Power companies run 40.5 kV feeders out of fenced outdoor substations. Each feeder needs an outdoor vacuum circuit breaker that carries the load, clears faults without anyone present, and measures the current for the station's protection relay. Crews replace old breakers on existing plinths in a day, so it must arrive complete, under a truck's roof, and be light enough for the station crane. It must still work when the station supply has failed.

We need 300 a year. The maker is a switchgear works with a general metal shop. Tooling for any one part must pay back within a year, and two fitters with hand tools build each breaker.

| Need | Target or limit |
|---|---|
| Rating | 40.5 kV, 50 Hz, 1250 A |
| Faults | breaks 25 kA, closes onto 63 kA peak |
| Withstand | 95 kV for 1 min, 185 kV impulse |
| Air, by the network's rule | 400 mm between phases, 340 mm to earth |
| Creepage, all outdoor insulation | 31 mm per kV |
| Sequence | open, 0.3 s, close-open, 180 s, close-open |
| Times | opens within 60 ms, closes within 150 ms |
| Supply lost | one open-close-open; then recharged by hand with at most 250 N |
| Ready again | within 15 s, from 220 V DC |
| Life | 10,000 operations |
| Pull of a line conductor | 500 N on a terminal |
| Weather | -30 to +40 °C; enclosures IP55 |
| Height, mass | 2.3 m, 900 kg |
| Plinth | four M20 anchors, 1716 x 700 mm |
| Line lugs | one side four 13.5 mm holes, 50 x 40 mm; other side two M10, 22 mm apart |
| Factory cost | 9,000 euros |

# The design

**What the sequence and the site demand**

After an opening there are only 0.3 s before the reclosing, and then a fault may need another opening at once. So the energy to close must be stored while the breaker is closed, and closing must itself store the energy to open. A failed supply must not touch either store.

Flanges of 286 mm at a pitch of 710 leave 424 mm of air between phases. The three poles are then 1706 mm wide, which suits the plinth.

**Layouts weighed**

| Choice | Taken | Rejected, and why |
|---|---|---|
| Pole | live interrupter on a support insulator | Earthed tank in air: 120 + 2 x 340 = 800 mm a pole, 2.4 m for three. Gas or oil shrinks it, but must stay sealed at -30 °C. |
| Drive | springs | Magnet and capacitor: nobody can recharge it by hand. |
| Drives | one, with a tie bar | One a pole: three motors, cams and latches, against the cost aim. |
| Current measurement | three post transformers | Ring cores round the pole: the lower insulator carries no current, and the upper one is live throughout. |
| Cabinet | hung between two towers | On top of the stand: 2044 + 652 = 2696 mm, too high. |
| Towers | welded angle, about 90 kg | Closed in 3 mm sheet: 3.6 m² x 23.6 kg/m² = 85 kg, hardly lighter, and it shuts in the bolts that hold shelf and box from below. |

**A pole that carries, breaks and insulates**

Current enters the top cap, passes the interrupter in the upper porcelain, and leaves by the middle housing. A copper bar takes it to the transformer. The plain sections are:

- moving stem, 36 mm diameter: 1250/1018 = 1.2 A/mm²
- two flexible links, 2 x 48 x 6 mm: 2.2 A/mm²
- aluminium housing pad, 100 x 13 mm: 1.0 A/mm²

All flanges are one aluminium casting, because the phase current runs through those of the upper porcelain, and steel would heat there.

The contacts are 66 mm copper-chromium discs with a 22 mm gap. Four spiral slots drive the arc round them. The ceramic envelope is only 305 mm long, or 7.5 mm per kV, too little in damp air. Silicone therefore fills the space round it. A 4 mm sponge lining lets the silicone swell and shrink inside the porcelain.

The lower porcelain holds a glass-fibre rod with 370 mm between its fittings. Each porcelain has ten sheds and about 1290 mm of creepage, against 31 x 40.5 = 1256 mm. The line's pull bends the lower one: 500 N x 968 mm / 451,000 mm³ = 1.1 MPa.

**One spring closes three poles**

The stroke is 28 mm: gap 22, overtravel 4, and 2 for play and bending. Cranks of 56 mm swing 14.5° each way from level. Each contact spring presses with 2.9 kN when closed.

- Closing spring: (4.1 + 1.7)/2 kN x 60 mm = 174 J.
- Opening spring: about 60 J.
- Contact springs: 3 x 2.7 kN x 4 mm = 32 J.

That is 1.9 times what the springs take up. The rest covers friction and moving mass. A 232 mm flywheel saves the spring's early work for the end of the stroke.

A cam lifts a roller 120 mm out on the output lever, and a hook then holds the roller. It carries 3 x 2.9 x 84.5/120 + 3.6 x 60/120 = about 8 kN. A half-cut shaft holds the hook's tail, so a coil of 40 N, or a finger, can release it. An oil damper catches the opening stroke. Its oil leaves by short ports, whose loss changes little with cold.

For charging, a 25 rpm motor through 18:90 gears turns the wheel at 30°/s. One turn takes 12 s. The spring asks at most 88 N m, about 95 with friction. A hand on the grip 0.43 m out then pushes about 220 N, which is why the handle is 320 mm long.

A misread flag can kill, so the door's window stands in front of the position and charge flags, 100 mm off the door's middle. In the middle, its clear part would end 38 mm short of them, and with the door shut they could be read only at a slant. The upper lock sits above the window, as its shut lever would otherwise lie across the position flag.

**Pieces for 300 breakers a year**

| Pieces | Material | Process, and what it asks |
|---|---|---|
| Stand | S235 angle | sawn, welded; square or mitred ends |
| Shelf, linkage box, cabinet, door | S235, S355, DC01 | laser and bending; no tool for one part |
| 12 flanges | A356 | gravity die, for 3,600 a year; 1.5° draft |
| 3 housings, 3 caps | A356 | sand cast, 900 a year each; joints milled |
| 6 porcelains | porcelain | turned, fired, ends ground; no mould |
| Interrupters | alumina, 304L, oxygen-free copper, copper-chromium | ceramic pressed and fired, metal mostly turned or spun; vacuum-brazed |
| Insulating rods | pultruded GRP | turned; silicone moulded on |
| Transformers | epoxy, copper, oriented steel | cast round loop and cores |
| Linkage cranks, output levers | S355 | laser, welded, then reamed in line |
| Cam, rollers, trip latch | 16MnCr5 | case-hardened and ground, for the life |

Motor, bearings, rod ends, flexible links, switches, relays, heaters, glands, locks and hinges are bought.

**Building it**

1. Weld and paint stand, shelf, box and cabinet.
2. Build the drive between its two side plates, lift it in through the cabinet's mouth, and set the whole housing on the stand.
3. Fit the cranks through the box's hatch and slide the tie bar in through its end wall.
4. Braze the interrupters, cement the insulators, pot each interrupter in its porcelain.
5. Bolt on the supports, lower the upper poles, pin the rods, set gap and overtravel.
6. Add the shelf, transformers, bars, wiring, covers and door.

**Check against the brief**

| Target | Verdict |
|---|---|
| 1250 A | to be tested; at 100 µΩ a pole, 3 x 1250² x 0.0001 = 470 W |
| 25 kA, 63 kA peak | to be tested |
| 95 and 185 kV | to be tested |
| Air | met: 424 mm between phases; 467 - 2 x 54 = 359 mm to earth |
| Creepage | met: porcelains 32 mm per kV; transformers about 32, as their sheds stand 47 and 58 mm out from the column. Sheds 15 mm shallower would leave only 27: each of the eight would lose 2 x 15 mm less 4 for the thinner root, and 8 x 26/40.5 = 5 |
| Sequence, times | **missed** for an opening order during closing, which waits until the cam leaves the roller; the rest to be tested; contacts should touch some 90 ms after the latch lets go |
| Supply lost | to be tested; charged springs and two buttons give the open-close-open, and the hand force is about 220 N |
| Ready again | to be tested; 12 s at the motor's rated speed, but charging takes about 95 of the 20 x 90/18 = 100 N m that it gives at the wheel; the rest must cover a cold gearbox, or the motor must be stronger |
| 10,000 operations | to be tested |
| 500 N | the pole's porcelain is safe: 1.1 MPa, where plain siliceous porcelain, C110, bears 50 unglazed; to be tested at the transformers, whose shelf is an open channel and twists easily: its twist has to be worked out first |
| -30 to +40 °C, IP55 | to be tested; gaskets, breathers and three 50 W heaters serve it |
| Height | met: 2044 mm. But the porcelain starts 1059 mm above the plinth and the transformers' resin only 865, and IEC 61936-1 asks 2250 above the ground: a plinth lower than 2250 - 865 = 1385 mm needs a separate frame on top, and hand charging a trial at that height; the buyer must still say how high the plinths are |
| Mass | met by estimate: 810 kg |
| Plinth, lugs | met: 1716 x 700 mm; both hole patterns as given |
| Current for the relay | not shown; each transformer has two 1250/5 A cores, but their error at 25 kA can be worked out only once the buyer names class and burden |
| Two fitters, replaced in a day | not shown; both to be timed on the first breaker |
| 9,000 euros | not costed; one drive, folded sheet and unmoulded porcelain serve it; the payback of flange die and moulds isn't shown until they are priced |

These weak spots stay open:

- An opening order during closing acts only when the cam leaves the roller. If the drive stalls on the cam, the breaker cannot trip. The trip order must free the output lever from the roller wherever the cam stands; the latch for this, its load and cost have to be worked out.
- An estimated 36 J is left at the top of the cam. Dry pins, a weak spring and 1 mm more overtravel cut that to about 12 J. Stiff grease at -30 °C has yet to be taken off; the closing spring may have to be stronger.
- The trip hook's tip sees an estimated 2360 MPa as the roller rolls off, so its wear decides the life test. The depth of its hard case has to be worked out; a wider hook would ease it.
- Play and bending may leave a true gap nearer 21 mm. The breaker must pass its impulse test at that gap, or get a longer stroke.

The model that follows doesn't yet have the latch that frees the output lever, and this holds up its release.

design.py (build123d, millimetres) builds the pieces and their assembly, and ends with product, the parts list, where each made piece names the folder of its shop programs. Its other words: bodies: what moves as one, the first standing still; joins: how the copies of a body hold; joints: a tree, each at 0 in the pose drawn; stops: copies that meet at the end of a range; loops: pins that close a linkage; couples: gears, screws, belts and cables; followers: pushed along until they touch; springs: their two ends; order: each copy with the way it comes from, and how far; show: about six seconds of the product at work; stands: false if it is held, hung or bolted down; mounted: what a wall, door or bench holds; yearly: how many are made in a year; spec: the ratings, loads, sizes and flows of such a product; drives: what moves each axis; tools: tool points with their payload; harnesses: wires and cables with their ends, holds and runs, cut to length; fills: oil, gas, sand, potting or vacuum in a vessel, not drawn. Part 1 of 9:

FILE: design.py
"""Outdoor 40.5 kV, 1250 A, 25 kA vacuum circuit breaker with a spring drive and three post current transformers.


The origin is on the floor under the middle pole; the transformers are at -y, the door at +y."""

from functools import cache, partial
from itertools import pairwise
from math import acos, asin, atan2, cos, degrees, dist, hypot, pi, radians, sin, tan

from build123d import *


def polar(radius, angle, about=(0, 0)):
    return (about[0] + radius * cos(radians(angle)), about[1] + radius * sin(radians(angle)))


def swung(point, angle, about=(0, 0)):
    """Where a point of a lever lies when the lever stands at that angle on that pivot."""
    return polar(point[1], angle + 90, polar(point[0], angle, about))


def heading(start, end):
    return degrees(atan2(end[1] - start[1], end[0] - start[0]))


def circle_of(radius, count, first=0):
    return [polar(radius, first + k * 360 / count) for k in range(count)]


def corners(x, y):
    return [(sx * x, sy * y) for sx in (-1, 1) for sy in (-1, 1)]


def peg_span(spring, peg_d):
    """How far apart the pegs of a tension spring stand."""
    return spring["fitted"] + spring["wire"] + peg_d


RATED_KV, RATED_AMPS = 40.5, 1250
LINE_PULL = 500  # newtons on a terminal, IEC 62271-100

# ---------------------------------------------------------------- sizes: fasteners

HEX = {5: (8, 3.5, 4.7), 6: (10, 4, 5.2), 8: (13, 5.3, 6.8), 10: (16, 6.4, 8.4), 12: (18, 7.5, 10.8), 16: (24, 10, 14.8), 20: (30, 12.5, 18)}  # flats, head, nut
CLEAR = {3: 3.4, 4: 4.5, 5: 5.5, 6: 6.6, 8: 9, 10: 11, 12: 13.5, 16: 17, 20: 22}
PITCH = {3: 0.5, 4: 0.7, 5: 0.8, 6: 1, 8: 1.25, 10: 1.5, 12: 1.75, 16: 2, 20: 2.5}
PAN = {3: (5.6, 2.4), 4: (8, 3.1), 5: (9.5, 3.7)}  # head across, high
SOCKET_HEAD = {3: (5.5, 2.5), 5: (8.5, 4), 6: (10, 5), 10: (16, 8)}  # across, key
WASHER = {3: (3.2, 7, 0.5), 8: (8.4, 16, 1.6), 10: (10.5, 20, 2), 12: (13, 24, 2.5), 16: (17, 30, 3), 20: (21, 37, 3)}  # bore, outside, thick
LARGE_WASHER = (13, 37, 3)  # ISO 7093 M12
FLANGED_FLATS, FLANGED_EDGE, FLANGED_HEAD, FLANGED_NUT = 15, 1.5, (22.3, 9.2), (21.8, 10)  # DIN 6921 and 6923 M10: across the flange, high
CONICAL_WASHER = {10: (10.5, 23, 2.5), 12: (13, 29, 3)}  # DIN 6796, pressed flat
SAFETY_WASHER = (10.5, 16, 1.5)  # conical too, for bolts that stand close; pressed flat
CLIP = {4: (9, 0.7), 8: (16, 1), 12: (23, 1.3)}  # by groove: outside, thick
THIN_NUT = {5: 2.7, 16: 8}
LOCK_NUT_H = 16.4  # ISO 7042 M16
CLINCH_HOLE = 5.4  # for a self-clinching nut M4
SUNK_HEAD = 8.96  # ISO 10642 M4
PIN_D, PIN_PLAY, PIN_HEAD_D, PIN_HEAD_H, PIN_GROOVE, PIN_TAIL = 16, 0.06, 22, 4, 12, 5  # link pins and latch shafts
PEG_D, HEAVY_PEG_D = 4, 6  # the pins that fix and stop the latches and carry their springs
PEG_NECK = {PEG_D: (2.4, 1.4), HEAVY_PEG_D: (3.8, 1.6)}  # DIN 1469 C, for a spring's hook: across, wide
GLAND_D, GLAND_HOLE, GLAND_BORE, GLAND_H = 20, 20.3, 11.5, 27  # the bore as tightened
GLAND_THROAT, GLAND_THROAT_Z = 14, 8
LARGE_GLAND = dict(d=32, flats=36, high=33, throat=23, grip=18)
LARGE_GLAND_HOLE = LARGE_GLAND["d"] + 0.3
DRAFT = 1.5  # degrees, on castings

# ---------------------------------------------------------------- sizes: stand and shelf

POLE_PITCH = 710
POLES = {"C": -POLE_PITCH, "B": 0, "A": POLE_PITCH}
PHASE_PAINTED = ("Pole base", "Middle housing", "Top cap", "Link bar")

STAND_W, STAND_D, STAND_H = 1776, 825, 750
STAND_FRONT = -660
STAND_Y = STAND_FRONT + STAND_D / 2
TOWER_W = 381
TOWER_OUT, TOWER_IN = STAND_W / 2, STAND_W / 2 - TOWER_W
LEG_ANGLE, FLOOR_ANGLE, TIE_ANGLE, ANGLE_T = 63, 56, 50, 6
LEG_L = STAND_H - LEG_ANGLE - FLOOR_ANGLE
RAIL_GAUGE = 38  # bolt line, from the heel of the angle
BOX_BOLT_Y = 110
SHELF_BOLT_Y = [2 * STAND_Y - BOX_BOLT_Y, 2 * STAND_Y + BOX_BOLT_Y]
RAIL_BOLT_X = [side * x for side in (-1, 1) for x in (TOWER_OUT - RAIL_GAUGE, TOWER_IN + RAIL_GAUGE)]
ANCHOR_GAUGE, ANCHOR_SPAN, ANCHOR_L = 30, 700, 32
EARTH_Z = 36

SHELF_W, SHELF_D, SHELF_H, SHELF_T, SHELF_R = 1760, 365, 107, 4, 4
SHELF_Y, SHELF_TOP = STAND_FRONT + SHELF_D / 2, STAND_H + SHELF_H
RIB_FOOT, RIB_GAUGE = 55, RAIL_GAUGE - (STAND_W - SHELF_W) / 2
EYES = [(x, y) for x in (-382, 382) for y in (-615, -385)]
EYE_OUTER, EYE_INNER, EYE_H, EYE_COLLAR, EYE_SHANK = 54, 30, 53, 30, 20.5  # DIN 580 M12

# ---------------------------------------------------------------- sizes: linkage box

BOX_W, BOX_D, BOX_H, BOX_T, BOX_R, DECK_T = 1760, 320, 250, 5, 6, 10
BOX_FLOOR, BOX_TOP = STAND_H + BOX_T, STAND_H + BOX_H
BOX_ROOM = BOX_H - BOX_T - DECK_T
HATCH_W, HATCH_H, HATCH_Z = 1620, 150, 870
HATCH_SEAL_W, HATCH_SEAL_FREE, HATCH_SEAL_T = 12, 8, 5.5
LID_W, LID_H, LID_T = 1700, 214, 4
LID_SCREWS = [(k * 418, z) for k in range(-2, 3) for z in (-94, 94)]
LID_STOP_D, LID_STOP_WALL = 14, 3
LID_BOSS_D, LID_BOSS_L, LID_BOSS_TAP, LID_SPIGOT_D, LID_SPIGOT_L = 25, 16, 13, 10, 4
LUG_W, LUG_H, LUG_T, LUG_HOLE, LUG_X, LUG_Y = 38, 52, 10, 18, 370, 148
PLUG_D, PLUG_DROP = 40, 35  # the tie bar goes in through the end wall, under the cranks
VENT_AT, VENT_D, VENT_H = (148, 128), 48, 40
LINK_HOLE = 50
WIRE_HOLE_AT, WIRE_HOLE = (-215, 95), 25  # from the cabinet to the heaters

GAP, WIPE = 22, 4  # open contact gap, overtravel
GIVE = 2  # more stroke, for what the pins' play and the bending of shafts, cranks and frame take under the contact springs
STROKE = GAP + WIPE + GIVE
CRANK_ARM, CRANK_Z = 56, 875
CRANK_SWING = degrees(asin(STROKE / 2 / CRANK_ARM))  # each way from level
CRANK_REACH = CRANK_ARM * cos(radians(CRANK_SWING))
DRIVE_CRANK_X = 250
CRANK_X = {**{phase: x + CRANK_ARM for phase, x in POLES.items()}, "drive": DRIVE_CRANK_X}
POST_W, POST_T, POST_GAP = 32, 10, 190
WELD_PLAY = 2  # along a pivot, for the scatter of the welded posts
PIVOT_GRIP = POST_GAP + 2 * POST_T + WELD_PLAY
HUB_D, HUB_BORE = 35, 22
BUSH_L, BUSH_FLANGE_D, BUSH_FLANGE_T = 16, 28, 3
HUB_L = POST_GAP - 2 * BUSH_FLANGE_T - WELD_PLAY
ARM_T, ARM_ROOT_R, ARM_TIP_R, FORK_GAP = 8, 24, 16, 22
FORK_W = FORK_GAP + 2 * ARM_T
FORK_GRIP = FORK_W + 0.8  # from a pin's head to its clip
POLE_LINK_L, POLE_LINK_T = 40, 20
TIE_Y, TIE_Z = -55, CRANK_Z - CRANK_REACH
TIE_D, TIE_THREAD, TIE_ENGAGED = 16, 40, 20
TIE_FLATS, TIE_FLAT_L, TIE_FLAT_AT = 13, 20, 62  # for a spanner
KNUCKLE_D, KNUCKLE_L, KNUCKLE_T, KNUCKLE_FLAT, KNUCKLE_TAP = 30, 110, 21, 52, 26
HEATER_W, HEATER_H, HEATER_T, HEATER_FOOT, HEATER_Z = 150, 95, 20, 8, 847
HEATER_FEET = [(-CRANK_ARM, 0), (CRANK_ARM, 0)]
HEATER_PINS = {pin: (-HEATER_W / 2 - 8, y, HEATER_FOOT + 5) for pin, y in (("L", 22), ("N", 30), ("PE", 38))}
BOX_RAIL_L, BOX_RAIL_X, BOX_RAIL_Z, BOX_RAIL_SPAN, BOX_TERMINALS_X = 150, 604, 884, 17, 583

# ---------------------------------------------------------------- sizes: poles

FLANGE_D, FLANGE_T, FLANGE_LIP, FLANGE_H = 286, 12, 10, 54
SOCKET_D, SOCKET_BORE, SOCKET_DRAFT = 222, 202, 1.5
SOCKET_GROOVES, SOCKET_GROOVE_W, SOCKET_GROOVE_DEPTH = (20, 36), 7, 2.5  # key the cement
BOLT_CIRCLE, FLANGE_BOLTS, FLANGE_RIB_T = 254, 8, 9
BOLT_RING = circle_of(BOLT_CIRCLE / 2, FLANGE_BOLTS)
ORING_BORE, ORING_CORD, ORING_GROOVE_W, ORING_GROOVE_DEPTH = 200, 5, 6.6, 4
END_RING_BORE, END_RING_CORD, END_GROOVE_W, END_GROOVE_DEPTH = 150, 4, 5.4, 3  # seals on the porcelain's ground end
SEALANT_T = 3  # over the cement
INSULATOR_H = 467  # over its two flanges
PORCELAIN_L = INSULATOR_H - 2 * FLANGE_LIP
PORCELAIN_D, PORCELAIN_END_D, PORCELAIN_BORE = 192, 186, 136
SAND_BAND, SAND_T = (3, 27), 2  # grit fired into the glaze of each end, which keys the cement
SHEDS, SHED_PITCH, SHED_FIRST, SHED_D = 10, 33.5, 67, (283, 306)
SHED_TIP_R, SHED_ROOT_R, SHED_SLOPE, TOP_SHED_SLOPE = 3.5, 5, 15, 27
SHED_UNDER = 11  # degrees; each underside rises behind its rim, for 31 of creepage a kV
BASE_T, BASE_SLEEVE_D, BASE_SLEEVE_L, BASE_SLEEVE_DROP = 5, 80, 46, 22
LINER_D, LINER_L = 65, 30
CUP_RING, CUP_RING_GROOVE, CUP_RING_Z = (59, 3), (64.7, 4), 8  # bore, cord; across, wide
DRIER_D, DRIER_L, DRIER_AT = 22, 45, (54, 0)
HOUSING_H, HOUSING_FLANGE, HOUSING_D, HOUSING_BORE, HOUSING_RIB_T, HOUSING_R = 72, 13, 212, 194, 12, 3.5
LEDGE_X, LEDGE_W, LEDGE_T = 68, 96, 20
CAP_T, CAP_EDGE_R = 16, 2
PAD_W, PAD_REACH, PAD_ROWS = 100, 245, (20, 60)  # bar end 100: four holes 13.5, 20 and 60 from the end, 50 across
LOWER_Z = BOX_TOP + BASE_T
HOUSING_Z = LOWER_Z + INSULATOR_H
UPPER_Z = HOUSING_Z + HOUSING_H
CAP_Z = UPPER_Z + INSULATOR_H

# Vacuum interrupter
ENVELOPE_D, ENVELOPE_BORE, ENVELOPE_L, ENVELOPE_Z = 120, 104, 305, 1650
ENVELOPE_RIB_BORE, ENVELOPE_RIB_H = 98.5, 10
SEAL_RING_D, SEAL_RING_T, SEAL_RING_H, SEAL_RING_SEAT = 112, 1.5, 10, 2
END_GAP = SEAL_RING_H - SEAL_RING_SEAT  # from the ceramic to an end plate
TOP_END_T, BOTTOM_END_T, BOTTOM_END_BORE = 5, 12, 48
CONTACT_Z, CONTACT_D, CONTACT_T, CONTACT_SLOTS, CONTACT_SLOT_W = 1830, 66, 14, 4, 4
SPIGOT_D, SPIGOT_L = 24, 4
STEM_D, STEM_NECK_D, STEM_HEAD_D, STEM_Z = 36, 44, 66, 1505
STEM_BOLTS, STEM_BOLT_DEPTH, STEM_TAP = circle_of(21, 4, 45), 38, 32
STEM_SHIM_T = 1
STEM_PLATE_T = 3
STEM_COVER_D, STEM_COVER_T, STEM_COVER_BORE, STEM_COVER_H, STEM_COVER_WALL = 108, 5, 70, 17, 3
STEM_COVER_SCREWS, STEM_COVER_TAP = circle_of(48, 4), 12
STEM_COVER_RING, STEM_COVER_GROOVE = (76, 2.5), (3.4, 1.9)  # bore, cord; wide, deep
POTTING_Z = ENVELOPE_Z - END_GAP - BOTTOM_END_T + 2
CUSHION_T = 4  # closed-cell sponge between the potting and the porcelain
STEM_HEAD_Z = ENVELOPE_Z + ENVELOPE_L + END_GAP + TOP_END_T
SHIELD_T, SHIELD_R, BRIM_D, BRIM_R = 1, 5, 103, 2
VAPOUR_SHIELD = dict(d=94, hole=78, high=52)  # each half; 13 from the contacts
SHIELD_RING_WIRE = 4  # 15 from the stems
END_SHIELD = dict(d=96, hole=72, high=22)
BELLOWS_SHIELD = dict(d=78, hole=STEM_D, high=30)
GETTER = (48, 62, 0.5)  # bore, outside, thick
BELLOWS_D, BELLOWS_BORE, BELLOWS_L, BELLOWS_Z = 68, 50, 120, ENVELOPE_Z - END_GAP
BELLOWS_PLY, BELLOWS_FOLDS = 0.15, 22
GUIDE_FLANGE_D, GUIDE_FLANGE_T, GUIDE_L = 96, 14, 47
GUIDE_PLAY = 0.35  # acetal closes on the stem by 0.2 at -40 C
GUIDE_SCREWS = circle_of(41, 3, 90)
GUIDE_Z = BELLOWS_Z - BOTTOM_END_T - GUIDE_FLANGE_T
KEYWAY_W, KEYWAY_DEPTH, KEY_SCREW_L = 6.2, 3, 30
KEY_SEAT = STEM_D / 2 - KEYWAY_DEPTH + 0.5 + KEY_SCREW_L  # the screw comes tight on this flat, its tip clear of the keyway's floor
KEYWAY_L, KEYWAY_Z = GAP + 8, GUIDE_Z + GUIDE_FLANGE_T / 2 + GAP / 2 - STEM_Z

# Stem clamp, flexible links, insulating rod and contact spring: 5.6 kg move with each contact
CLAMP_W, CLAMP_D, CLAMP_T, CLAMP_EAR_W, CLAMP_BOLT_Y, CLAMP_SLIT, CLAMP_Z = 110, 52, 25, 36, 42, 2, 1530
FLEX_W, FLEX_T, FLEX_SAG, FLEX_BOLT_X, FLEX_BOLT_Y = 48, 6, 48, (43, 82), 12
FLEX_LEG_X, FLEX_LOOP_R, FLEX_LUG_R = 22, 16.5, 4
FLEX_PLATE_W, FLEX_PLATE_T = 20, 10
PALM_X, PALM_W, PALM_R = LEDGE_X + FLEX_LUG_R, 90, HOUSING_BORE / 2 - 2  # a link lies on its ledge with 1540 mm2: 0.4 A/mm2, and 29 MPa from two bolts
PALM_BOLTS = corners(FLEX_BOLT_X[1], 20)
LEDGE_Z = UPPER_Z - LEDGE_T
GLUE_LINE = 0.1
ROD_D, ROD_L = 32, 370  # between its fittings
ROD_THREAD, ROD_PITCH, ROD_TENON_L, ROD_RUN_OUT, ROD_SOCKET_L = 24, 2, 40, 4, 47
ROD_MOUTH_D, ROD_MOUTH_L = 25, 7  # clears the run-out of the tenon's thread
JACKET_D, JACKET_RIB_D, JACKET_RIBS, JACKET_PITCH, JACKET_FIRST = 38, 80, 12, 26, 42
JACKET_TIP_T, JACKET_ROOT_T = 2.5, 6  # the ribs' edges are drawn without their rounds
ROD_CAP_D, ROD_CAP_H, ROD_STUD_L = 38, 54, 40
CUP_D, CUP_BORE, CUP_H, CUP_FORK, CUP_FLOOR = 60, 51, 142, 19, 60  # heights from its pin
CUP_EAR = [(12, -ARM_TIP_R), (CUP_D / 2, 4)]  # the ears taper to clear the crank
CUP_Z = CRANK_Z + STROKE / 2 + (POLE_LINK_L**2 - (CRANK_ARM - CRANK_REACH) ** 2) ** 0.5
CONTACT_SPRING = dict(wire=8, outer=50, coils=5, free=94, fitted=68)  # 2.5 kN as the contacts touch, 2.9 kN closed
PLUNGER_H, PLUNGER_NECK_D, PLUNGER_NECK_L, PLUNGER_TAIL_D, PLUNGER_L = 10, 32, 46, 28, 103  # up and down from the spring's top
PLUNGER_RING, PLUNGER_RING_GROOVE, PLUNGER_RING_Z = (24, 2.5), (24.1, 3.4), -76  # bore, cord; across, wide
WIPE_PIN_D, WIPE_PIN_L, WIPE_PIN_Z, WIPE_SPARE = 10, 58, -92, 3.5
WIPE_SLOT_L, WIPE_SLOT_W, WIPE_SLOT_Z = WIPE + WIPE_SPARE, WIPE_PIN_D + 0.2, CUP_FLOOR + CONTACT_SPRING["fitted"] + WIPE_PIN_Z + (WIPE - WIPE_SPARE) / 2
PLUNGER_Z = CUP_Z + CUP_FLOOR + CONTACT_SPRING["fitted"]
ROD_Z = PLUNGER_Z + PLUNGER_H

# ---------------------------------------------------------------- sizes: current transformers (heights from the foot of the resin)

CT_Y = -527
CT_PLATE_W, CT_PLATE_D, CT_PLATE_T = 232, 256, 8
CT_Z = SHELF_TOP + CT_PLATE_T
CT_BOLTS, CT_INSERTS = corners(88, 105), corners(85, 45)
CT_W, CT_D, CT_SHOULDER, CT_SHOULDER_RISE, CT_SHOULDER_R = 228, 150, 232, 16, 30
CT_RIB_W, CT_RIB_D, CT_RIB_DRAFT, CT_EDGE_R = 112, 212, 3, 3
CT_EAVE_Z, CT_EAVE_T, CT_EAVE_R, CT_ROOF_Z, CT_SOFFIT_Z = 288, 7, 3.5, 309, 281
CT_COLUMN_D, CT_COLUMN_TOP = 100, 624
CT_SHEDS, CT_SHED_PITCH, CT_SHED_FIRST, CT_SHED_D = 8, 39, 332, (194, 216)  # for 32 of creepage a kV
CT_SHED_TIP_R, CT_SHED_ROOT_R, CT_SHED_SLOPE, CT_SHED_UNDER = 2.5, 3, 12, -4
CT_BOSS_W, CT_BOSS_D, CT_H = 54, 96, 635
PRIMARY_W, PRIMARY_T, PRIMARY_R, PRIMARY_BAR_D, PRIMARY_TENON = 48, 12, 20, 30, 25
PRIMARY_TOP_Y, PRIMARY_LOW_Y, PRIMARY_CRANK_Z = 16, 76, 296
PRIMARY_EDGE_R = 3
SCREEN_W, SCREEN_H, SCREEN_T, SCREEN_R, SCREEN_EDGE_R, SCREEN_SLOT, SCREEN_TAP = 84, 147, 8, 15, 5, 6, 13
SCREEN_Y = PRIMARY_LOW_Y + PRIMARY_T + 20
CORE_Z, CORE_D, CORE_BORE, CORE_W, CORE_Y, WINDING_T = 120, 180, 120, 40, 27, 4
SECONDARY_AMPS, CT_WIRE = 5, 1.8
CT_TURNS = RATED_AMPS // SECONDARY_AMPS
SADDLE_W, SADDLE_T, CORE_PEG_D, CORE_PEG_L, CORE_PEG_ANGLE = 36, 12, 5, 16, 45
TERMINAL_FOOT_H, TERMINAL_FOOT_T, TERMINAL_H, TERMINAL_T, TERMINAL_R = 24, 18, 72, 12, 3
TERMINAL_HOLES, TERMINAL_HOLE = (38, 60), 10.5  # lug M10
TERMINAL_Y = PRIMARY_TOP_Y + PRIMARY_T
PRIMARY_PATH = [
    (PRIMARY_TOP_Y, CT_H + TERMINAL_FOOT_H),
    (PRIMARY_TOP_Y, PRIMARY_CRANK_Z),
    (PRIMARY_LOW_Y, PRIMARY_CRANK_Z - (PRIMARY_LOW_Y - PRIMARY_TOP_Y)),
    (PRIMARY_LOW_Y, CORE_Z - PRIMARY_BAR_D),
]
FOOT_INSERT, SMALL_INSERT = (12, 24, 32), (5, 10, 20)  # thread, across, long
FOOT_INSERT_TAP, SMALL_INSERT_TAP = 24, 12
CT_BOX_W, CT_BOX_H, CT_BOX_D, CT_BOX_WALL, CT_BOX_Z, CT_LID_T = 100, 96, 70, 8, 105, 4
CT_BOX_MOUTH, CT_SEAL_T, CT_SEAL_FITTED = (CT_BOX_W - 4 * CT_BOX_WALL, CT_BOX_H - 2 * CT_BOX_WALL, 4), 2, 1.6
CT_STUDS, CT_LID_SCREWS = [(k * 16, 26) for k in (-1.5, -0.5, 0.5, 1.5)], corners(42, 32)
CT_STUD_Y = SCREEN_Y + SCREEN_T + 4 + SMALL_INSERT[2]
CT_GLAND_Y = CT_STUD_Y + 16
LEAD_D, LEAD_R, LEAD_HOLE_Z, LEAD_LOW_Z, LEAD_END_Z = 2, 4, 17.5, 14, 56  # from the windings to their inserts
LEAD_DUCT_W, LEAD_DUCT_T = 96, 22  # the swelling under the terminal box that covers them
BAR_W, BAR_T, BAR_R = 80, 10, 15  # bar end 80: four holes 13.5, 40 across
BAR_KNEE_Z, BAR_HEEL_Y = 1506, -300
BIMETAL_T = 1
BAR_Z = HOUSING_Z - BIMETAL_T

# ---------------------------------------------------------------- sizes: cabinet

CAB_W, CAB_D, CAB_H, CAB_T, CAB_R = 700, 380, 652, 2.5, 2.5
CAB_Z = STAND_H - CAB_H
CAB_FLOOR, CAB_ROOF = CAB_Z + CAB_T, STAND_H - CAB_T
CAB_BOLTS = [(x, y) for x in (-320, 325) for y in (-90, 120)]
MOUTH_W, MOUTH_H, MOUTH_Z = 644, 586, 423
DOOR_H, DOOR_D, DOOR_T, DOOR_GAP, DOOR_OPEN, DOOR_WIDEST = 634, 20, 2, 2, 123, 180
DOOR_BAR_W, DOOR_BAR_T = 15, 10  # a frame that stiffens the door and presses the gasket
DOOR_SEAL_W, DOOR_SEAL_H = 13, DOOR_GAP + DOOR_D - DOOR_T - DOOR_BAR_T + 4  # the shut door squeezes it by 30%
DOOR_FACE = CAB_D / 2 + DOOR_GAP + DOOR_D
WINDOW_W, WINDOW_H, WINDOW_R, WINDOW_X, WINDOW_UP, PANE_T = 380, 330, 30, 100, 50, 3  # the hole in the door, in front of both flags
WINDOW_LIP, WINDOW_WEB, WINDOW_SEAL_T = 6, 5, 8
HINGE_D, HINGE_L, HINGE_PIN, HINGE_LIFT, HINGE_SPAN = 14, 80, 8, 29, 390
HINGE_AT = (-CAB_W / 2 - HINGE_D / 2, CAB_D / 2 + DOOR_GAP / 2)
LOCK_X, LOCK_UP, LOCK_D, LOCK_ROSE, LOCK_SPINDLE, LOCK_DEPTH, LOCK_LEVER, LOCK_TONGUE = 290, (-195, 260), 22, 50, 12, 25, 105, 45  # the upper lever shuts above the window
PLATE_W, PLATE_H, PLATE_T, PLATE_UP = 120, 70, 1, 260
PLATE_RIVETS, RIVET_D, RIVET_HOLE = corners(54, 29), 3, 3.2
BREATHER_AT, BREATHER_D, BREATHER_H = (-110, 388), 66, 16
SERVICE_AT, SERVICE_W, SERVICE_H, SERVICE_R, SERVICE_RIM = (-18, 550), 296, 220, 6, 15  # the hatch in the wall beside the springs
SERVICE_FRAME_T, SERVICE_COVER_T, SERVICE_SEAL_FREE, SERVICE_SEAL_T = 6, 3, 3, 2
SERVICE_SCREWS = [(k * (SERVICE_W / 2 - SERVICE_R), side * (SERVICE_H + SERVICE_RIM) / 2) for k in (-1, 0, 1) for side in (-1, 1)]
FLOOR_GLANDS = [(x, -10) for x in (-290, -240, -190)]
LARGE_GLANDS = [(x, -85) for x in (-285, -220, -155)]
WALL_GLANDS = [(x, 680) for x in (-290, -240, -190)]

PANEL_Y, PANEL_T = 150, 2
STRIP_X, STRIP_TOP, STRIP_FOOT, STRIP_LEDGE = (-292, 305), 275, 30, 110
STRIP_BOLTS = [(x, PANEL_Y - 19) for x in (-250, 0, 250)]
DEVICE_Z, DEVICE_D, DEVICE_HOLE = 192, 22, 22.3  # 22 mm hole
BEZEL_D, BEZEL_H, BEZEL_WELL, BEZEL_FLOOR, DEVICE_STEM, PUSH_TRAVEL, SELECTOR_THROW = 29.5, 11, 23, 3, 10, 4, 90
CONTACT_BLOCK_D, LAMP_D, THERMOSTAT_D, TOGGLE_D, COUNTER_D = 52, 45, 84, 18, 42  # how deep each stands behind its panel
PUSH_X, SELECTOR_X, LAMP_X, MCB_X, OUTLET_X, THERMOSTAT_X, TOGGLE_X = (259, 212), 164, 111, -11, -125, -208, -261
LEGEND_W, LEGEND_H, LEGEND_T, LEGEND_UP = 34, 16, 1, 36
LEGEND_X = (*PUSH_X, SELECTOR_X, LAMP_X, 5, -52, TOGGLE_X)
MCB = dict(w=43.8, h=85, d=68, nose=45, shoulder=44, ways=2)
MCB_PIVOT, MCB_DRUM, MCB_HANDLE_W, MCB_LEVER, MCB_THROW = (-8, 71), 12, 33, 15, 60  # the handle turns about x
OUTLET = dict(w=36, h=80, d=60, nose=45, shoulder=44, ways=3)
TERMINAL_BLOCK = dict(w=25, h=47.7, d=42, nose=24, shoulder=31.5, ways=4)
RELAY = dict(w=45, h=78, d=62, nose=45, shoulder=30, ways=7)
END_STOP = dict(w=6, h=45, d=28, nose=30, shoulder=20, ways=0)
MCBS, ENTRY_H = 3, 17  # wires enter a rail device this far from the back of its rail
DIN_W, DIN_H, DIN_T, DIN_TROUGH, DIN_L, DIN_SPAN = 35, 7.5, 1, 27, 250, 225  # DIN rail
DIN_FOOT, PANEL_RAIL_X, STANDOFF_L, RAIL_BOSS_D, RAIL_BOSS_L = 5.5, -47, 55, 16, 15
MIDDLE_STANDOFF_X = -89
WALL_X, WALL_RAIL_Z = CAB_T - CAB_W / 2, (400, 540)
CONTROL_TERMINALS, CT_TERMINALS, RELAYS = (TERMINAL_BLOCK, 4, 32), (TERMINAL_BLOCK, 3, -62), (RELAY, 2, 37)  # device, count, middle of the row
THERMOSTAT_W, THERMOSTAT_CASE, THERMOSTAT_CUT = 48, 44.4, 45  # cutout 45
HEATER_AT, STOW_AT = (-215, 95), (-128, 60)
COVER_X, COVER_Z, COVER_SIDE = (-58, 298), (248, 713), 325
COVER_LOW_SCREWS, COVER_TOP_Z = [(-30, 260), (278, 260)], 706
GUARD_X, GUARD_Z, GUARD_SCREWS = (COVER_X[1] - 8, CAB_W / 2 - CAB_T - 1.5), (135, 712), [(314, 152), (314, 690)]
GUARD_LUG_W, GUARD_LUG_T, GUARD_LUG_END = 20, 8, 8
ESCUTCHEON_W, ESCUTCHEON_H, ESCUTCHEON_T, DEVICE_HATCH_H = 242, 96, 1, 84
DEVICE_WINDOWS = [(MCB_X, MCBS * MCB["w"] + 1), (OUTLET_X, OUTLET["w"] + 1)]
FASCIA_X, FASCIA_Z, FASCIA_T = (6, 281), (286, 700), 1
FASCIA_FACE = PANEL_Y + PANEL_T + FASCIA_T
FLAG_X, FLAG_W, FLAG_H, POSITION_Z, CHARGED_Z, COUNTER_Z = 229, 24, 18, 611, 530, 440
COUNTER_W, COUNTER_H = 24, 14
SLOT_W, SLOT_Z = 22, (323, 550)
LIGHT_L, LIGHT_W, LIGHT_AT, LIGHT_SPAN = 300, 26, (125, 548), 280

# ---------------------------------------------------------------- sizes: spring drive
# Its shafts lie along x. Points are (y, z) and angles count from +y toward +z; the cam shaft turns the other way.

FRAME_X, FRAME_T, FRAME_R = (28, 242), 8, 10  # inner faces of the side plates
FRAME_GAP = FRAME_X[1] - FRAME_X[0]
SMALL_BUSH_D, SMALL_BUSH_L, LARGE_BUSH_D, LARGE_BUSH_L = 18, 8, 28, 12  # latch shafts and trunnions turn in wrapped bushes
FRAME_BACK, FRAME_BOTTOM, FRAME_FLANGE, FRAME_GAUGE, FRAME_BOLT_Y = -176, 345, 62, 46, (-70, 120)
FRAME_BOLTS = [(x + FRAME_GAUGE, y) for x in (FRAME_X[0] - FRAME_T, FRAME_X[1]) for y in FRAME_BOLT_Y]
COVER_SCREWS = COVER_LOW_SCREWS + [(FRAME_X[0] - FRAME_T / 2, COVER_TOP_Z), (FRAME_X[1] + FRAME_T / 2, COVER_TOP_Z)]
SHAFT_CLIP_X = (FRAME_X[0] - FRAME_T - 1.5, FRAME_X[1] + FRAME_T + 0.15)
CAM_AT, OUTPUT_AT = (30, 470), (-90, 536)
BEARING_BORE, BEARING_D, BEARING_W, BEARING_RING = 25, 52, 15, 33.6  # 6205
JOURNAL_D, SEAT_GRIP = BEARING_BORE + 0.01, 0.02  # k6 and N7
# On the gear side the cam shaft runs in a pair of one-way ball bearings CSK 25, of the same size and 85 N m each: they hold it without backlash where it stops after a closing.
# They share 3 kN. The spring side takes 8 kN and the shaft's slope, in a barrel roller bearing 20205 of that size too, with a static rating of 25 kN.
HEX_X = FRAME_X[0] + BEARING_W
CAM_JOURNAL_D, WHEEL_JOURNAL_D = BEARING_BORE + 0.02, BEARING_BORE - 0.05  # n6 in the one-way bearings, e7 in the gear wheel's bush
SHOULDER_X = FRAME_X[1] - 0.8  # both main shafts are located on the gear side, and stand clear of the other bearing
# needle bearings HK1616 and HK1012, so that the rollers leave their latches freely
ROLLER_BEARING_BORE = 16  # shaft diameter, inside the needles
ROLLER_BEARING_OD = 22  # outside diameter, once pressed in
ROLLER_BEARING_L = 16  # width
ROLLER_BEARING_NEEDLE = 2  # needle diameter
ROLLER_BEARING_N = 22  # needles
ROLLER_BEARING_WALL = 1.0  # cup wall
CATCH_BEARING_BORE = 10  # shaft diameter, inside the needles
CATCH_BEARING_OD = 14  # outside diameter, once pressed in
CATCH_BEARING_L = 12  # width
CATCH_BEARING_NEEDLE = 1.5  # needle diameter
CATCH_BEARING_N = 18  # needles
CATCH_BEARING_WALL = 0.5  # cup wall
CARRIER_D, CARRIER_T, CARRIER_SPIGOT = 88, 10, 62
CARRIER_SCREWS = circle_of(37.5, 3, 90)
BACKSTOP_D, BACKSTOP_T, BACKSTOP_SCREWS = 96, 9, circle_of(39, 3, 90)  # three M8 hold 300 N m by friction
SHAFT_HEX, END_HEX, HEX_PLAY, OUTPUT_D = 27, 21, 0.05, 30
HUB_HEX = SHAFT_HEX + HEX_PLAY  # broached D10, to slide on drawn bar h11
HEX_RELIEF = 3  # the round that the broach takes out of each corner
END_WASHER_D, END_WASHER_T, END_TAP = 30, 3, 22
SPACER_D, SPACER_BORE, SPACER_L, SLEEVE_D = 38, 31.5, 54, 46

LEVER_L, LEVER_LINK, LEVER_R, LEVER_SWING = 120, 84.5, 21, 9.5  # roller and link on the output lever; each way from level
LEVER_LIFT = 0.7  # degrees past closed: 1.5 at the roller, for the trip latch to drop in
LEVER_X = (135, 175.5, 206.5)  # the fork is 2 wider than the rod end's ball, for the pull of the welds
LEVER_PIN_D = (PIN_D - 0.01, PIN_D + 0.05)  # where it slides, where it is pressed
LINK_X = (LEVER_X[1] + ARM_T + LEVER_X[2]) / 2
ROLLER_D, ROLLER_L = 32, 32
ROLLER_AT, LINK_AT = polar(LEVER_L, LEVER_SWING, OUTPUT_AT), polar(LEVER_LINK, LEVER_SWING, OUTPUT_AT)
LINK_FOOT, LINK_HEAD = (LINK_X, *LINK_AT), (DRIVE_CRANK_X - CRANK_REACH, 0, CRANK_Z + STROKE / 2)
ROD_END = dict(ball=28.6, ball_w=21, head=38, head_w=15, shank=22, length=64, thread=28)  # female, M16
DRIVE_ROD_L = 255
CAM_X, CAM_T, CAM_BASE, CAM_TOP, CAM_FALL = 144, 16, 29.5, 71.3, 3
CAM_LAG = 4  # degrees by which the cam is set back
# Degrees of turn from the closing latch. The spring carries the cam over its rise even with 1 more overtravel, dry pins and 5% less force.
# What is left carries the shaft on, well past the nose, until the one-way bearings hold it.
CAM_RISE, CAM_DWELL, CAM_NOSE, CLOSING_TURN = (24, 148), 160, 200, 240
PILLAR_D, PILLAR_TAP, STOP_BAR_D, END_PLAY = 16, 16, 20, 0.3
FLYWHEEL_D, FLYWHEEL_T, FLYWHEEL_HUB_D, FLYWHEEL_HUB_L, FLYWHEEL_SEAT = 232, 16, 44, 10, 17

RATCHET_X, RATCHET_T, RATCHET_TEETH, RATCHET_TIP, RATCHET_ROOT = 78, 12, 24, 60, 54
PAWL_T, PAWL_PIVOT, PAWL_BOSS, PAWL_BORE, PAWL_PEG = 9.8, polar(72, 30), 9, 10, (76, 33)  # about the ratchet's centre, with the tooth face at 0 degrees
PAWL_TAP, PAWL_HOOK, PAWL_BLOCK = 18, 16.5, ((52, 82), (-4, 46))
RESET_SPRING = dict(wire=0.7, outer=7, coils=14, free=20, fitted=26)
RESET_SPAN = peg_span(RESET_SPRING, PEG_D)
PAWL_ANCHOR = (PAWL_PEG[0], PAWL_PEG[1] - RESET_SPAN)
NOTCH_ANGLE = 235  # the motor ratchet's only tooth
DRIVE_PAWL_ANGLE, HOLD_PAWL_ANGLE, HAND_PAWL_LAG = NOTCH_ANGLE + 1, 210, 18
PAWL_TAIL, PAWL_TAIL_R, PAWL_LIFT = polar(34, 85), 4, 12  # from its pivot; the lifter turns the drive pawl so far, and has it out of its tooth 2 degrees before the latch
LIFTED_TAIL = swung(PAWL_TAIL, PAWL_LIFT, PAWL_PIVOT)
LIFTED_PEG = swung((PAWL_PEG[0] - PAWL_PIVOT[0], PAWL_PEG[1] - PAWL_PIVOT[1]), PAWL_LIFT, PAWL_PIVOT)
LIFTER_LEAD = 27  # degrees by which the tail still lies before the lifter's crest
LIFTER_AT = swung(polar(PAWL_TAIL_R + PILLAR_D / 2, heading((0, 0), LIFTED_TAIL) - LIFTER_LEAD, LIFTED_TAIL), DRIVE_PAWL_ANGLE, CAM_AT)
DRIVE_PAWL_SPRING = RESET_SPRING | dict(fitted=28.9)
PAWL_BLOCK_BEVEL = 6  # clears the motor
HAND_TEETH = range(2, 21)  # five are left out where the hand pawl sweeps once the spring is charged
HAND_REST, HAND_SWEEP, HAND_T, HAND_L, HAND_W, HAND_EYE, HAND_SOCKET = -40, 70, 20, 112, 24, 70, 45
HAND_FACE = RATCHET_X - 0.2
HANDLE_D, HANDLE_L, GRIP_D, GRIP_L, GRIP_BALL = 14, 320, 26, 105, 38
GRIP_THREAD, GRIP_SOCKET, GRIP_TAP, GRIP_RELIEF_D, GRIP_RELIEF_W = 12, 25, 32, 9.4, 4.5
LEVER_STOP = swung((46, -LEVER_R - STOP_BAR_D / 2), -LEVER_SWING, OUTPUT_AT)
HAND_STOPS = [swung((100, side * (HAND_W + PILLAR_D) / 2), angle, CAM_AT) for side, angle in ((-1, HAND_REST), (1, HAND_REST + HAND_SWEEP))]
PILLARS = [HAND_STOPS[0], (-150, 372), (-55, 662)]

MODULE, PINION_TEETH, WHEEL_TEETH, GEAR_W, BACKLASH = 2, 18, 90, 16, 0.16
WHEEL_BORE, WHEEL_BUSH_L = 32, 25
WHEEL_X = FRAME_X[0] - BEARING_W - WHEEL_BUSH_L - 0.2
FLYWHEEL_X = WHEEL_X - 0.2 - RATCHET_T
PINION_X, PINION_L, PINION_HUB = -11.5, 30, 28
MOTOR_ANGLE = 200
MOTOR_AT = polar(MODULE * (PINION_TEETH + WHEEL_TEETH) / 2, MOTOR_ANGLE, CAM_AT)
MOTOR_D, MOTOR_L, MOTOR_GEAR_L, MOTOR_BOSS, MOTOR_SHAFT, MOTOR_KEY, MOTOR_KEYWAY = 62, 175, 70, 40, 14, 5, 2.3
MOTOR_SCREWS = circle_of(26, 4, 45)

SPRING_X, WEB_X, WEB_T, WEB_R = 297, 268, 20, 20
CLOSING_THROW, OPENING_THROW = 30, 60
CLOSING_LINE = 255  # from the cam shaft to the closing spring's trunnion
PAST_CENTRE = 8  # where the closing latch stands: over twice the angle of friction, and the shaft reaches it with only 0.5 J
CLOSING_CRANK, CAM_HEX_ANGLE = CLOSING_LINE - 180 - PAST_CENTRE, 60  # the crank's pin, and the nearest corner of its hexagon
CLOSING_PIN, CLOSING_TRUNNION = polar(CLOSING_THROW, CLOSING_CRANK, CAM_AT), polar(90, CLOSING_LINE, CAM_AT)
OPENING_PIN, OPENING_TRUNNION = polar(OPENING_THROW, 180 + LEVER_SWING, OUTPUT_AT), (-149, 582)
TRUNNION_D, TRUNNION_HEAD_D, TRUNNION_HEAD_L, TRUNNION_FLAT = 25, 36, 70, 12
CLOSING_SPRING = dict(wire=11, outer=86, coils=9, free=250, fitted=146)  # 4.1 kN charged, 1.7 kN discharged: 174 J; the contacts close at 0.7 m/s in the mean
OPENING_SPRING = dict(wire=9, outer=65, coils=6.5, free=149, fitted=87)  # 3.6 kN closed, 2.5 kN open: 60 J; open, it holds twice the pull of the three vacuums
SEAT_T, SEAT_SPIGOT, SEAT_HOLE = 6, 8, 16.2
CLOSING_ROD_L, OPENING_ROD_L, ROD_EYE_D, ROD_EYE_W = 320, 190, 32, 17  # DIN 444 M16; each spring is held short in a press while its nut goes on

LATCH_T, LATCH_BOSS = 10, 15
TRIP_AT, TRIP_X, TRIP_T, TRIP_SHAFT_D, TRIP_BOSS, TRIP_SWING = (20, 660), 162, 12, 24, 20, 12
TRIP_HOOK, TRIP_NOSE, TRIP_SHANK, TRIP_TAIL_W, TRIP_TAIL_H, TRIP_HEEL = 17, 26, 23, 8, 22, 88
TRIP_TIP_R, TRIP_ROOT_R = 6, 12  # the roller rolls off the tip with 2360 MPa
TRIP_THROAT = ROLLER_AT[0] - ROLLER_D / 2 - 5 - TRIP_AT[0]  # clear of the roller while the buffer gives
TRIP_RAKE = 2  # degrees by which the seat rises toward its tip
BUFFER_L, BUFFER_W, BUFFER_T, BUFFER_REACH, BUFFER_GAP, BUFFER_BRACKET_T = 20, 25, 10, 60, 0.7, 12  # over the trip latch's tail
BUFFER_AT = (TRIP_X + TRIP_T / 2, TRIP_AT[0] + BUFFER_REACH, TRIP_AT[1] + TRIP_TAIL_W + BUFFER_GAP)
TRIP_HOME = degrees(BUFFER_GAP / (BUFFER_REACH + BUFFER_W / 2))
CATCH_HOOK = 4  # the closing latch's tip, past the roller's centre
HALF_AT, HALF_TURN, HALF_SWING, HALF_W = (110, TRIP_AT[1] - PIN_D / 2), 13, 22, 18
CATCH_RADIUS, CATCH_ROLLER_D, CATCH_ROLLER_L = 44, 20, 12.8
CATCH_AT, CATCH_X, CATCH_SWING = (CAM_AT[0] + CATCH_RADIUS, 555), 99.5, 18
STUD_THREAD, STUD_THREAD_L, STUD_RELIEF, STUD_FLATS, STUD_TAIL, STUD_ROOT_R = 12, 12, (9.4, 3), 17, 3, 0.5  # the relief: across, wide
STUD_COLLAR, STUD_JOURNAL = CATCH_X + (LATCH_T - CATCH_ROLLER_L) / 2 - 0.1 - RATCHET_X - RATCHET_T, CATCH_ROLLER_L + 0.2
RESET_X, RESET_ARM, TRIP_ARM, STOP_ARM = 38, 31, 46, 16
TRIP_SPRING = dict(wire=1.6, outer=10, coils=20, free=47, fitted=60)  # 73 N latched: it brings the latch home within the cam's dwell
HALF_SPRING = dict(wire=0.8, outer=7, coils=18, free=24, fitted=35)  # 11 N at rest: the half shaft has its whole bite in 8 ms, as long as the tail stays in its buffer
RESETS = {  # shaft, its peg's way and reach, the way it is pulled, spring
    "trip latch": (TRIP_AT, 200, TRIP_ARM, 1, TRIP_SPRING),
    "half shaft": (HALF_AT, 90, RESET_ARM, 1, HALF_SPRING),
    "closing latch": (CATCH_AT, 90, RESET_ARM, -1, RESET_SPRING),
}
RESET_ANCHORS = [swung((reach, way * peg_span(spring, HEAVY_PEG_D)), angle, at) for at, angle, reach, way, spring in RESETS.values()]
PEG_STOPS = [swung((STOP_ARM, side * HEAVY_PEG_D), angle, at) for at, angle, side in ((HALF_AT, 90, 1), (HALF_AT, 90 - HALF_SWING, -1), (CATCH_AT, 90, -1))]
TRIP_STOP = swung((TRIP_THROAT - TRIP_SHANK - STOP_BAR_D / 2, -TRIP_HEEL), -TRIP_SWING, TRIP_AT)
TRIP_BUTTON_X, CLOSE_BUTTON_X = 119, 168
INTERLOCK_X, INTERLOCK_PLAY = CLOSE_BUTTON_X + LATCH_T / 2 + WASHER[16][2] + 0.5, 0.25
CROSS_PINS = {  # the pins that fix or retain the levers on each shaft: x, and the way of the pin
    "trip latch": [(TRIP_X + TRIP_T / 2, 135)],
    "half shaft": [(TRIP_BUTTON_X, 0)],
    "closing latch": [(CATCH_X + LATCH_T / 2, 15), (CLOSE_BUTTON_X, 90), (INTERLOCK_X + ARM_T + WASHER[16][2] + INTERLOCK_PLAY + PEG_D / 2, 90)],
}
BUTTON_W, BUTTON_T, BUTTON_R, BUTTON_STEM, BUTTON_TRAVEL = 30, 8, 3, 10, 15
BUTTON_GUIDE_D, BUTTON_GUIDE_L, BUTTON_GUIDE_RIM, BUTTON_GUIDE_THREAD, BUTTON_GUIDE_TAIL = 16, 36, 2, 12, 13
BUTTON_PIN_AT, BUTTON_SLOT_W = (137, POSITION_Z), PEG_D + 0.2
PADDLE_W, PADDLE_Y = 12, HALF_AT[0] + 6
INTERLOCK_NOSE_W, INTERLOCK_GAP, INTERLOCK_TAIL_W, INTERLOCK_TAIL_L, INTERLOCK_SWING = 12, 0.8, 10, 62, 35
INTERLOCK_PEG, INTERLOCK_SPRING_X = polar(22, -40), 194.5
INTERLOCK_ANCHOR = (CATCH_AT[0] + INTERLOCK_PEG[0], CATCH_AT[1] + INTERLOCK_PEG[1] - RESET_SPAN)

# Trip and closing coils: 110 ohms on 220 V DC, 6400 ampere-turns, 40 N as the stroke begins. Depths count from the frame's front.
COIL_L, COIL_W, COIL_H, COIL_WALL, COIL_STROKE = 60, 36, 40, 4, 12
COIL_TURNS, COIL_WIRE, COIL_AMPS, COIL_WINDING_D, COIL_WINDING_L = 3200, 0.224, 2, 30, 37
BOBBIN_D, BOBBIN_BORE, BOBBIN_HUB_D, BOBBIN_HUB, BOBBIN_CHEEK, COIL_WASHER_T = 19.5, 16.4, 22, 3, 7, 2
WINDING_Z, WINDING_BORE = BOBBIN_HUB + BOBBIN_CHEEK, BOBBIN_D + 2 * GLUE_LINE
TAB_W, TAB_T, TAB_ROOT, TAB_TIP, TAB_SPAN, TAB_Z = 4.8, 0.8, 9.6, 26, 10, BOBBIN_HUB + BOBBIN_CHEEK / 2  # flat tab 4.8 x 0.8, IEC 61210
COIL_CORE_L, COIL_FLANGE_D, COIL_FLANGE_T, COIL_FLANGE_SCREWS = 20, 32, 4, circle_of(12, 2)
ARMATURE_SHIM = (5.3, 14, 0.2)  # bore, outside, thick: the residual gap, so that the armature lets go
ARMATURE_D, ARMATURE_HEAD_D, ARMATURE_HEAD_T, ARMATURE_DEPTH = 16, 21, 2, COIL_CORE_L + COIL_STROKE + ARMATURE_SHIM[2]
COIL_PIN_D, COIL_PIN_OUT, COIL_PIN_SEAT = 5, 8, 12
COIL_FREE = 5  # the armature runs so far before it strikes its paddle, with 88 N
ARMATURE_SPRING = dict(wire=0.8, outer=19, coils=4, free=35, fitted=21)  # 2.3 N at rest
TRIP_COIL_TIP = (HALF_AT[0] - PADDLE_W / 2 - COIL_FREE, HALF_AT[1] + 32)
CLOSE_COIL_TIP = (122.5, CATCH_AT[1] - PADDLE_W / 2 - COIL_FREE)
COIL_BRACKET_W, COIL_BRACKET_T, COIL_SCREW_SPAN, COIL_MIDDLE = 25, 6, 22, COIL_PIN_OUT + COIL_L / 2

COIL_BRACKET_DROP = 24  # the closing coil's bracket passes under the charge flag

# Oil damper: it takes 50 J in the last 9 of the gap, at 150 bar. From -40 to 60 C three quarters of the gap take 12.5 ms. Depths count from the cylinder's mouth.
DAMPER_X, DAMPER_ARM, DAMPER_NOSE_R, DAMPER_STROKE, DAMPER_USED, DAMPER_OUT = 65, 79, 12, 16, 9, 27
DAMPER_D, DAMPER_L, DAMPER_STUD_L, DAMPER_THREAD, DAMPER_THREAD_L, DAMPER_WELL = 40, 78, 38, 33, 14, 24
DAMPER_BORE, DAMPER_JACKET = 25.05, DAMPER_THREAD - 1.5  # inside the sleeve, and the room round it through which the oil returns
DAMPER_SLEEVE_D, DAMPER_SLEEVE_SEAT = 29, (49, 58)
DAMPER_PORT_D, DAMPER_PORTS = 1.4, (3, 6, 8, 9.5)  # along the stroke: the piston covers them in turn, so that the force holds as the speed falls
DAMPER_RETURN_D, DAMPER_RETURNS, DAMPER_RETURN_DEPTH = 4, 6, 25.5
PISTON_D, PISTON_T, PISTON_DEPTH, PISTON_PORT, PISTON_PORTS = 25, 8, 28, 3, circle_of(7, 4, 45)
PISTON_ROD, PISTON_ROD_PLAY, PISTON_TAIL = 10, 0.05, 6
VALVE_D, VALVE_T, VALVE_LIFT = 18.5, 1, 1
DAMPER_CAP_FLATS, DAMPER_CAP_T, DAMPER_CAP_DEPTH, DAMPER_CAP_PILOT, DAMPER_CAP_NOSE = 41, 8, 10, 13, 14
DAMPER_RING, DAMPER_FOAM = (DAMPER_THREAD + 0.2, 39, 2), (DAMPER_CAP_NOSE, 24, 10)  # bore, outside, thick
ROD_SEAL_CORD, ROD_SEAL_GROOVE = 2, (13.3, 2.8)  # across, wide
DAMPER_SPRING = dict(wire=2, outer=23.5, coils=5, free=46, fitted=34)  # 38 N at rest
DAMPER_BRACKET_W, DAMPER_BRACKET_FOOT, DAMPER_BRACKET_T, DAMPER_SEAT = 48, 76, 20, DAMPER_L + 15
DAMPER_Z = OUTPUT_AT[1] + DAMPER_ARM
DAMPER_Y = polar(DAMPER_ARM, 90 - LEVER_SWING, OUTPUT_AT)[0] + DAMPER_NOSE_R - DAMPER_USED + DAMPER_OUT

FLAG_T, FLAG_FACE, FLAG_PIVOT_D, FLAG_PIVOT_L = 2, 145, 7, 2.5
POSITION_SWING, CHARGE_RISE = 37, 20  # how far each flag moves between its two faces: degrees, and at the window
AUX_AT, AUX_W, AUX_L, AUX_SHAFT, AUX_FLAT = (95, POSITION_Z), 50, 85, 10, 7
AUX_SCREWS = [(-18, -18), (18, 18)]
AUX_WAFERS, AUX_WAFER_H, AUX_WAFER_T = range(16, AUX_L, 12), 38, 9
POSITION_X, POSITION_TAIL = LEVER_X[2] + ARM_T + FLAG_PIVOT_L, polar(62, 161)
POSITION_PIN, AUX_END = swung(POSITION_TAIL, 0, AUX_AT), POSITION_X - FRAME_X[1] - FRAME_T
SNAIL_X, SNAIL_T, SNAIL_LOW, SNAIL_HIGH, SNAIL_STEP, SNAIL_RISE = 233, 7, 22, 29, 80, (110, 190)
FEELER_AT = (-30, 522)
MICRO_AT, MICRO_L, MICRO_H, MICRO_T, MICRO_OUT = (20, 543.5), 27.8, 15.9, 10.3, 10.75  # V3
MICRO_HOLES, MICRO_PLUNGER = [(-11.1, 5.15), (11.1, -5.15)], 6.3
MICRO_TABS = {pin: (-MICRO_L / 2, y, MICRO_T / 2) for pin, y in (("1", -6), ("4", 0), ("2", 6))}  # common, made while the spring is discharged, made once it is charged

# ---------------------------------------------------------------- sizes: wiring

LACING_D, LACING_SPAN, LACING_H, LACING_R = 6, 220, 20, 9  # the bars that the looms are tied to
LACING_FOOT = (12, 1.5)  # upset for welding: across, high
LACING_PATH = [(-LACING_SPAN / 2, 0), (-LACING_SPAN / 2, LACING_H), (LACING_SPAN / 2, LACING_H), (LACING_SPAN / 2, 0)]
LOOM_H = RAIL_BOSS_L + ENTRY_H  # from the sheet to the middle of a loom
TRUNK_Y, TRUNK_BARS = 150, (310, 570)
WALL_LOOM_Z = (462, 620)
FLOOR_LOOM_Y, FLOOR_BARS = 35, (-175, 65)
ROOF_LOOM_WAY, ROOF_BAR = -45, 160  # from the head of the trunk
BOX_LOOM_Y, BOX_BARS = 138, (-420, -50, 390)
UPPER_BUSHING, LOWER_BUSHING = (-55, 690), (102, 468)  # where the loom passes the drive's side plates
INNER_MOUNTS, OUTER_MOUNTS = [(-66, 590)], [(138, 640), (138, 530)]
MOUNT_L, MOUNT_W, MOUNT_H, MOUNT_FLOOR = 22, 15, 7, 2.5
EARTH_BAR_W, EARTH_BAR_T, EARTH_BAR_Z, EARTH_SCREWS = 20, 5, 340, (-95, -82, -69, -56, -43, -30, 30, 60, 90)  # the last three take the station's cores and screens
LUG_SEAT = 0.8  # a ring lug's thickness
BOND_AT, ROOF_BOND_AT, BOND_L = (270, 200), (-190, 150), 390  # the door's earth bond
PANEL_BOND_AT = (-278, 165)
REAR_PITCH = 7  # terminals on the back of a device
CABLE_BAR_D, CABLE_BAR_Y, CT_CABLE_D = 12, -290, 11.4
CABLE_BAR_L = 2 * (TOWER_IN + ANGLE_T) + 10
SECONDARY_TIES = {"C": (-490,), "B": (-90,), "A": (490, 360, 230, 100, -30)}  # along the cable bar
SECONDARY_BENDS = {  # the lengths of a transformer's cable that curve, by the hold that each ends at; the rest is drawn straight
    "C": {"bar 1": 330, "wall": 114, "rail": 175},
    "B": {"bar 1": 225, "wall": 125, "rail": 215},
    "A": {"bar 1": 330, "wall": 114, "rail": 265},
}


# ---------------------------------------------------------------- features that the pieces share

UP, DOWN, LEFT, RIGHT, FRONT, BACK = (0, 0, 1), (0, 0, -1), (-1, 0, 0), (1, 0, 0), (0, -1, 0), (0, 1, 0)
STANDING = (Align.CENTER, Align.CENTER, Align.MIN)
CENTRE = [(0, 0)]
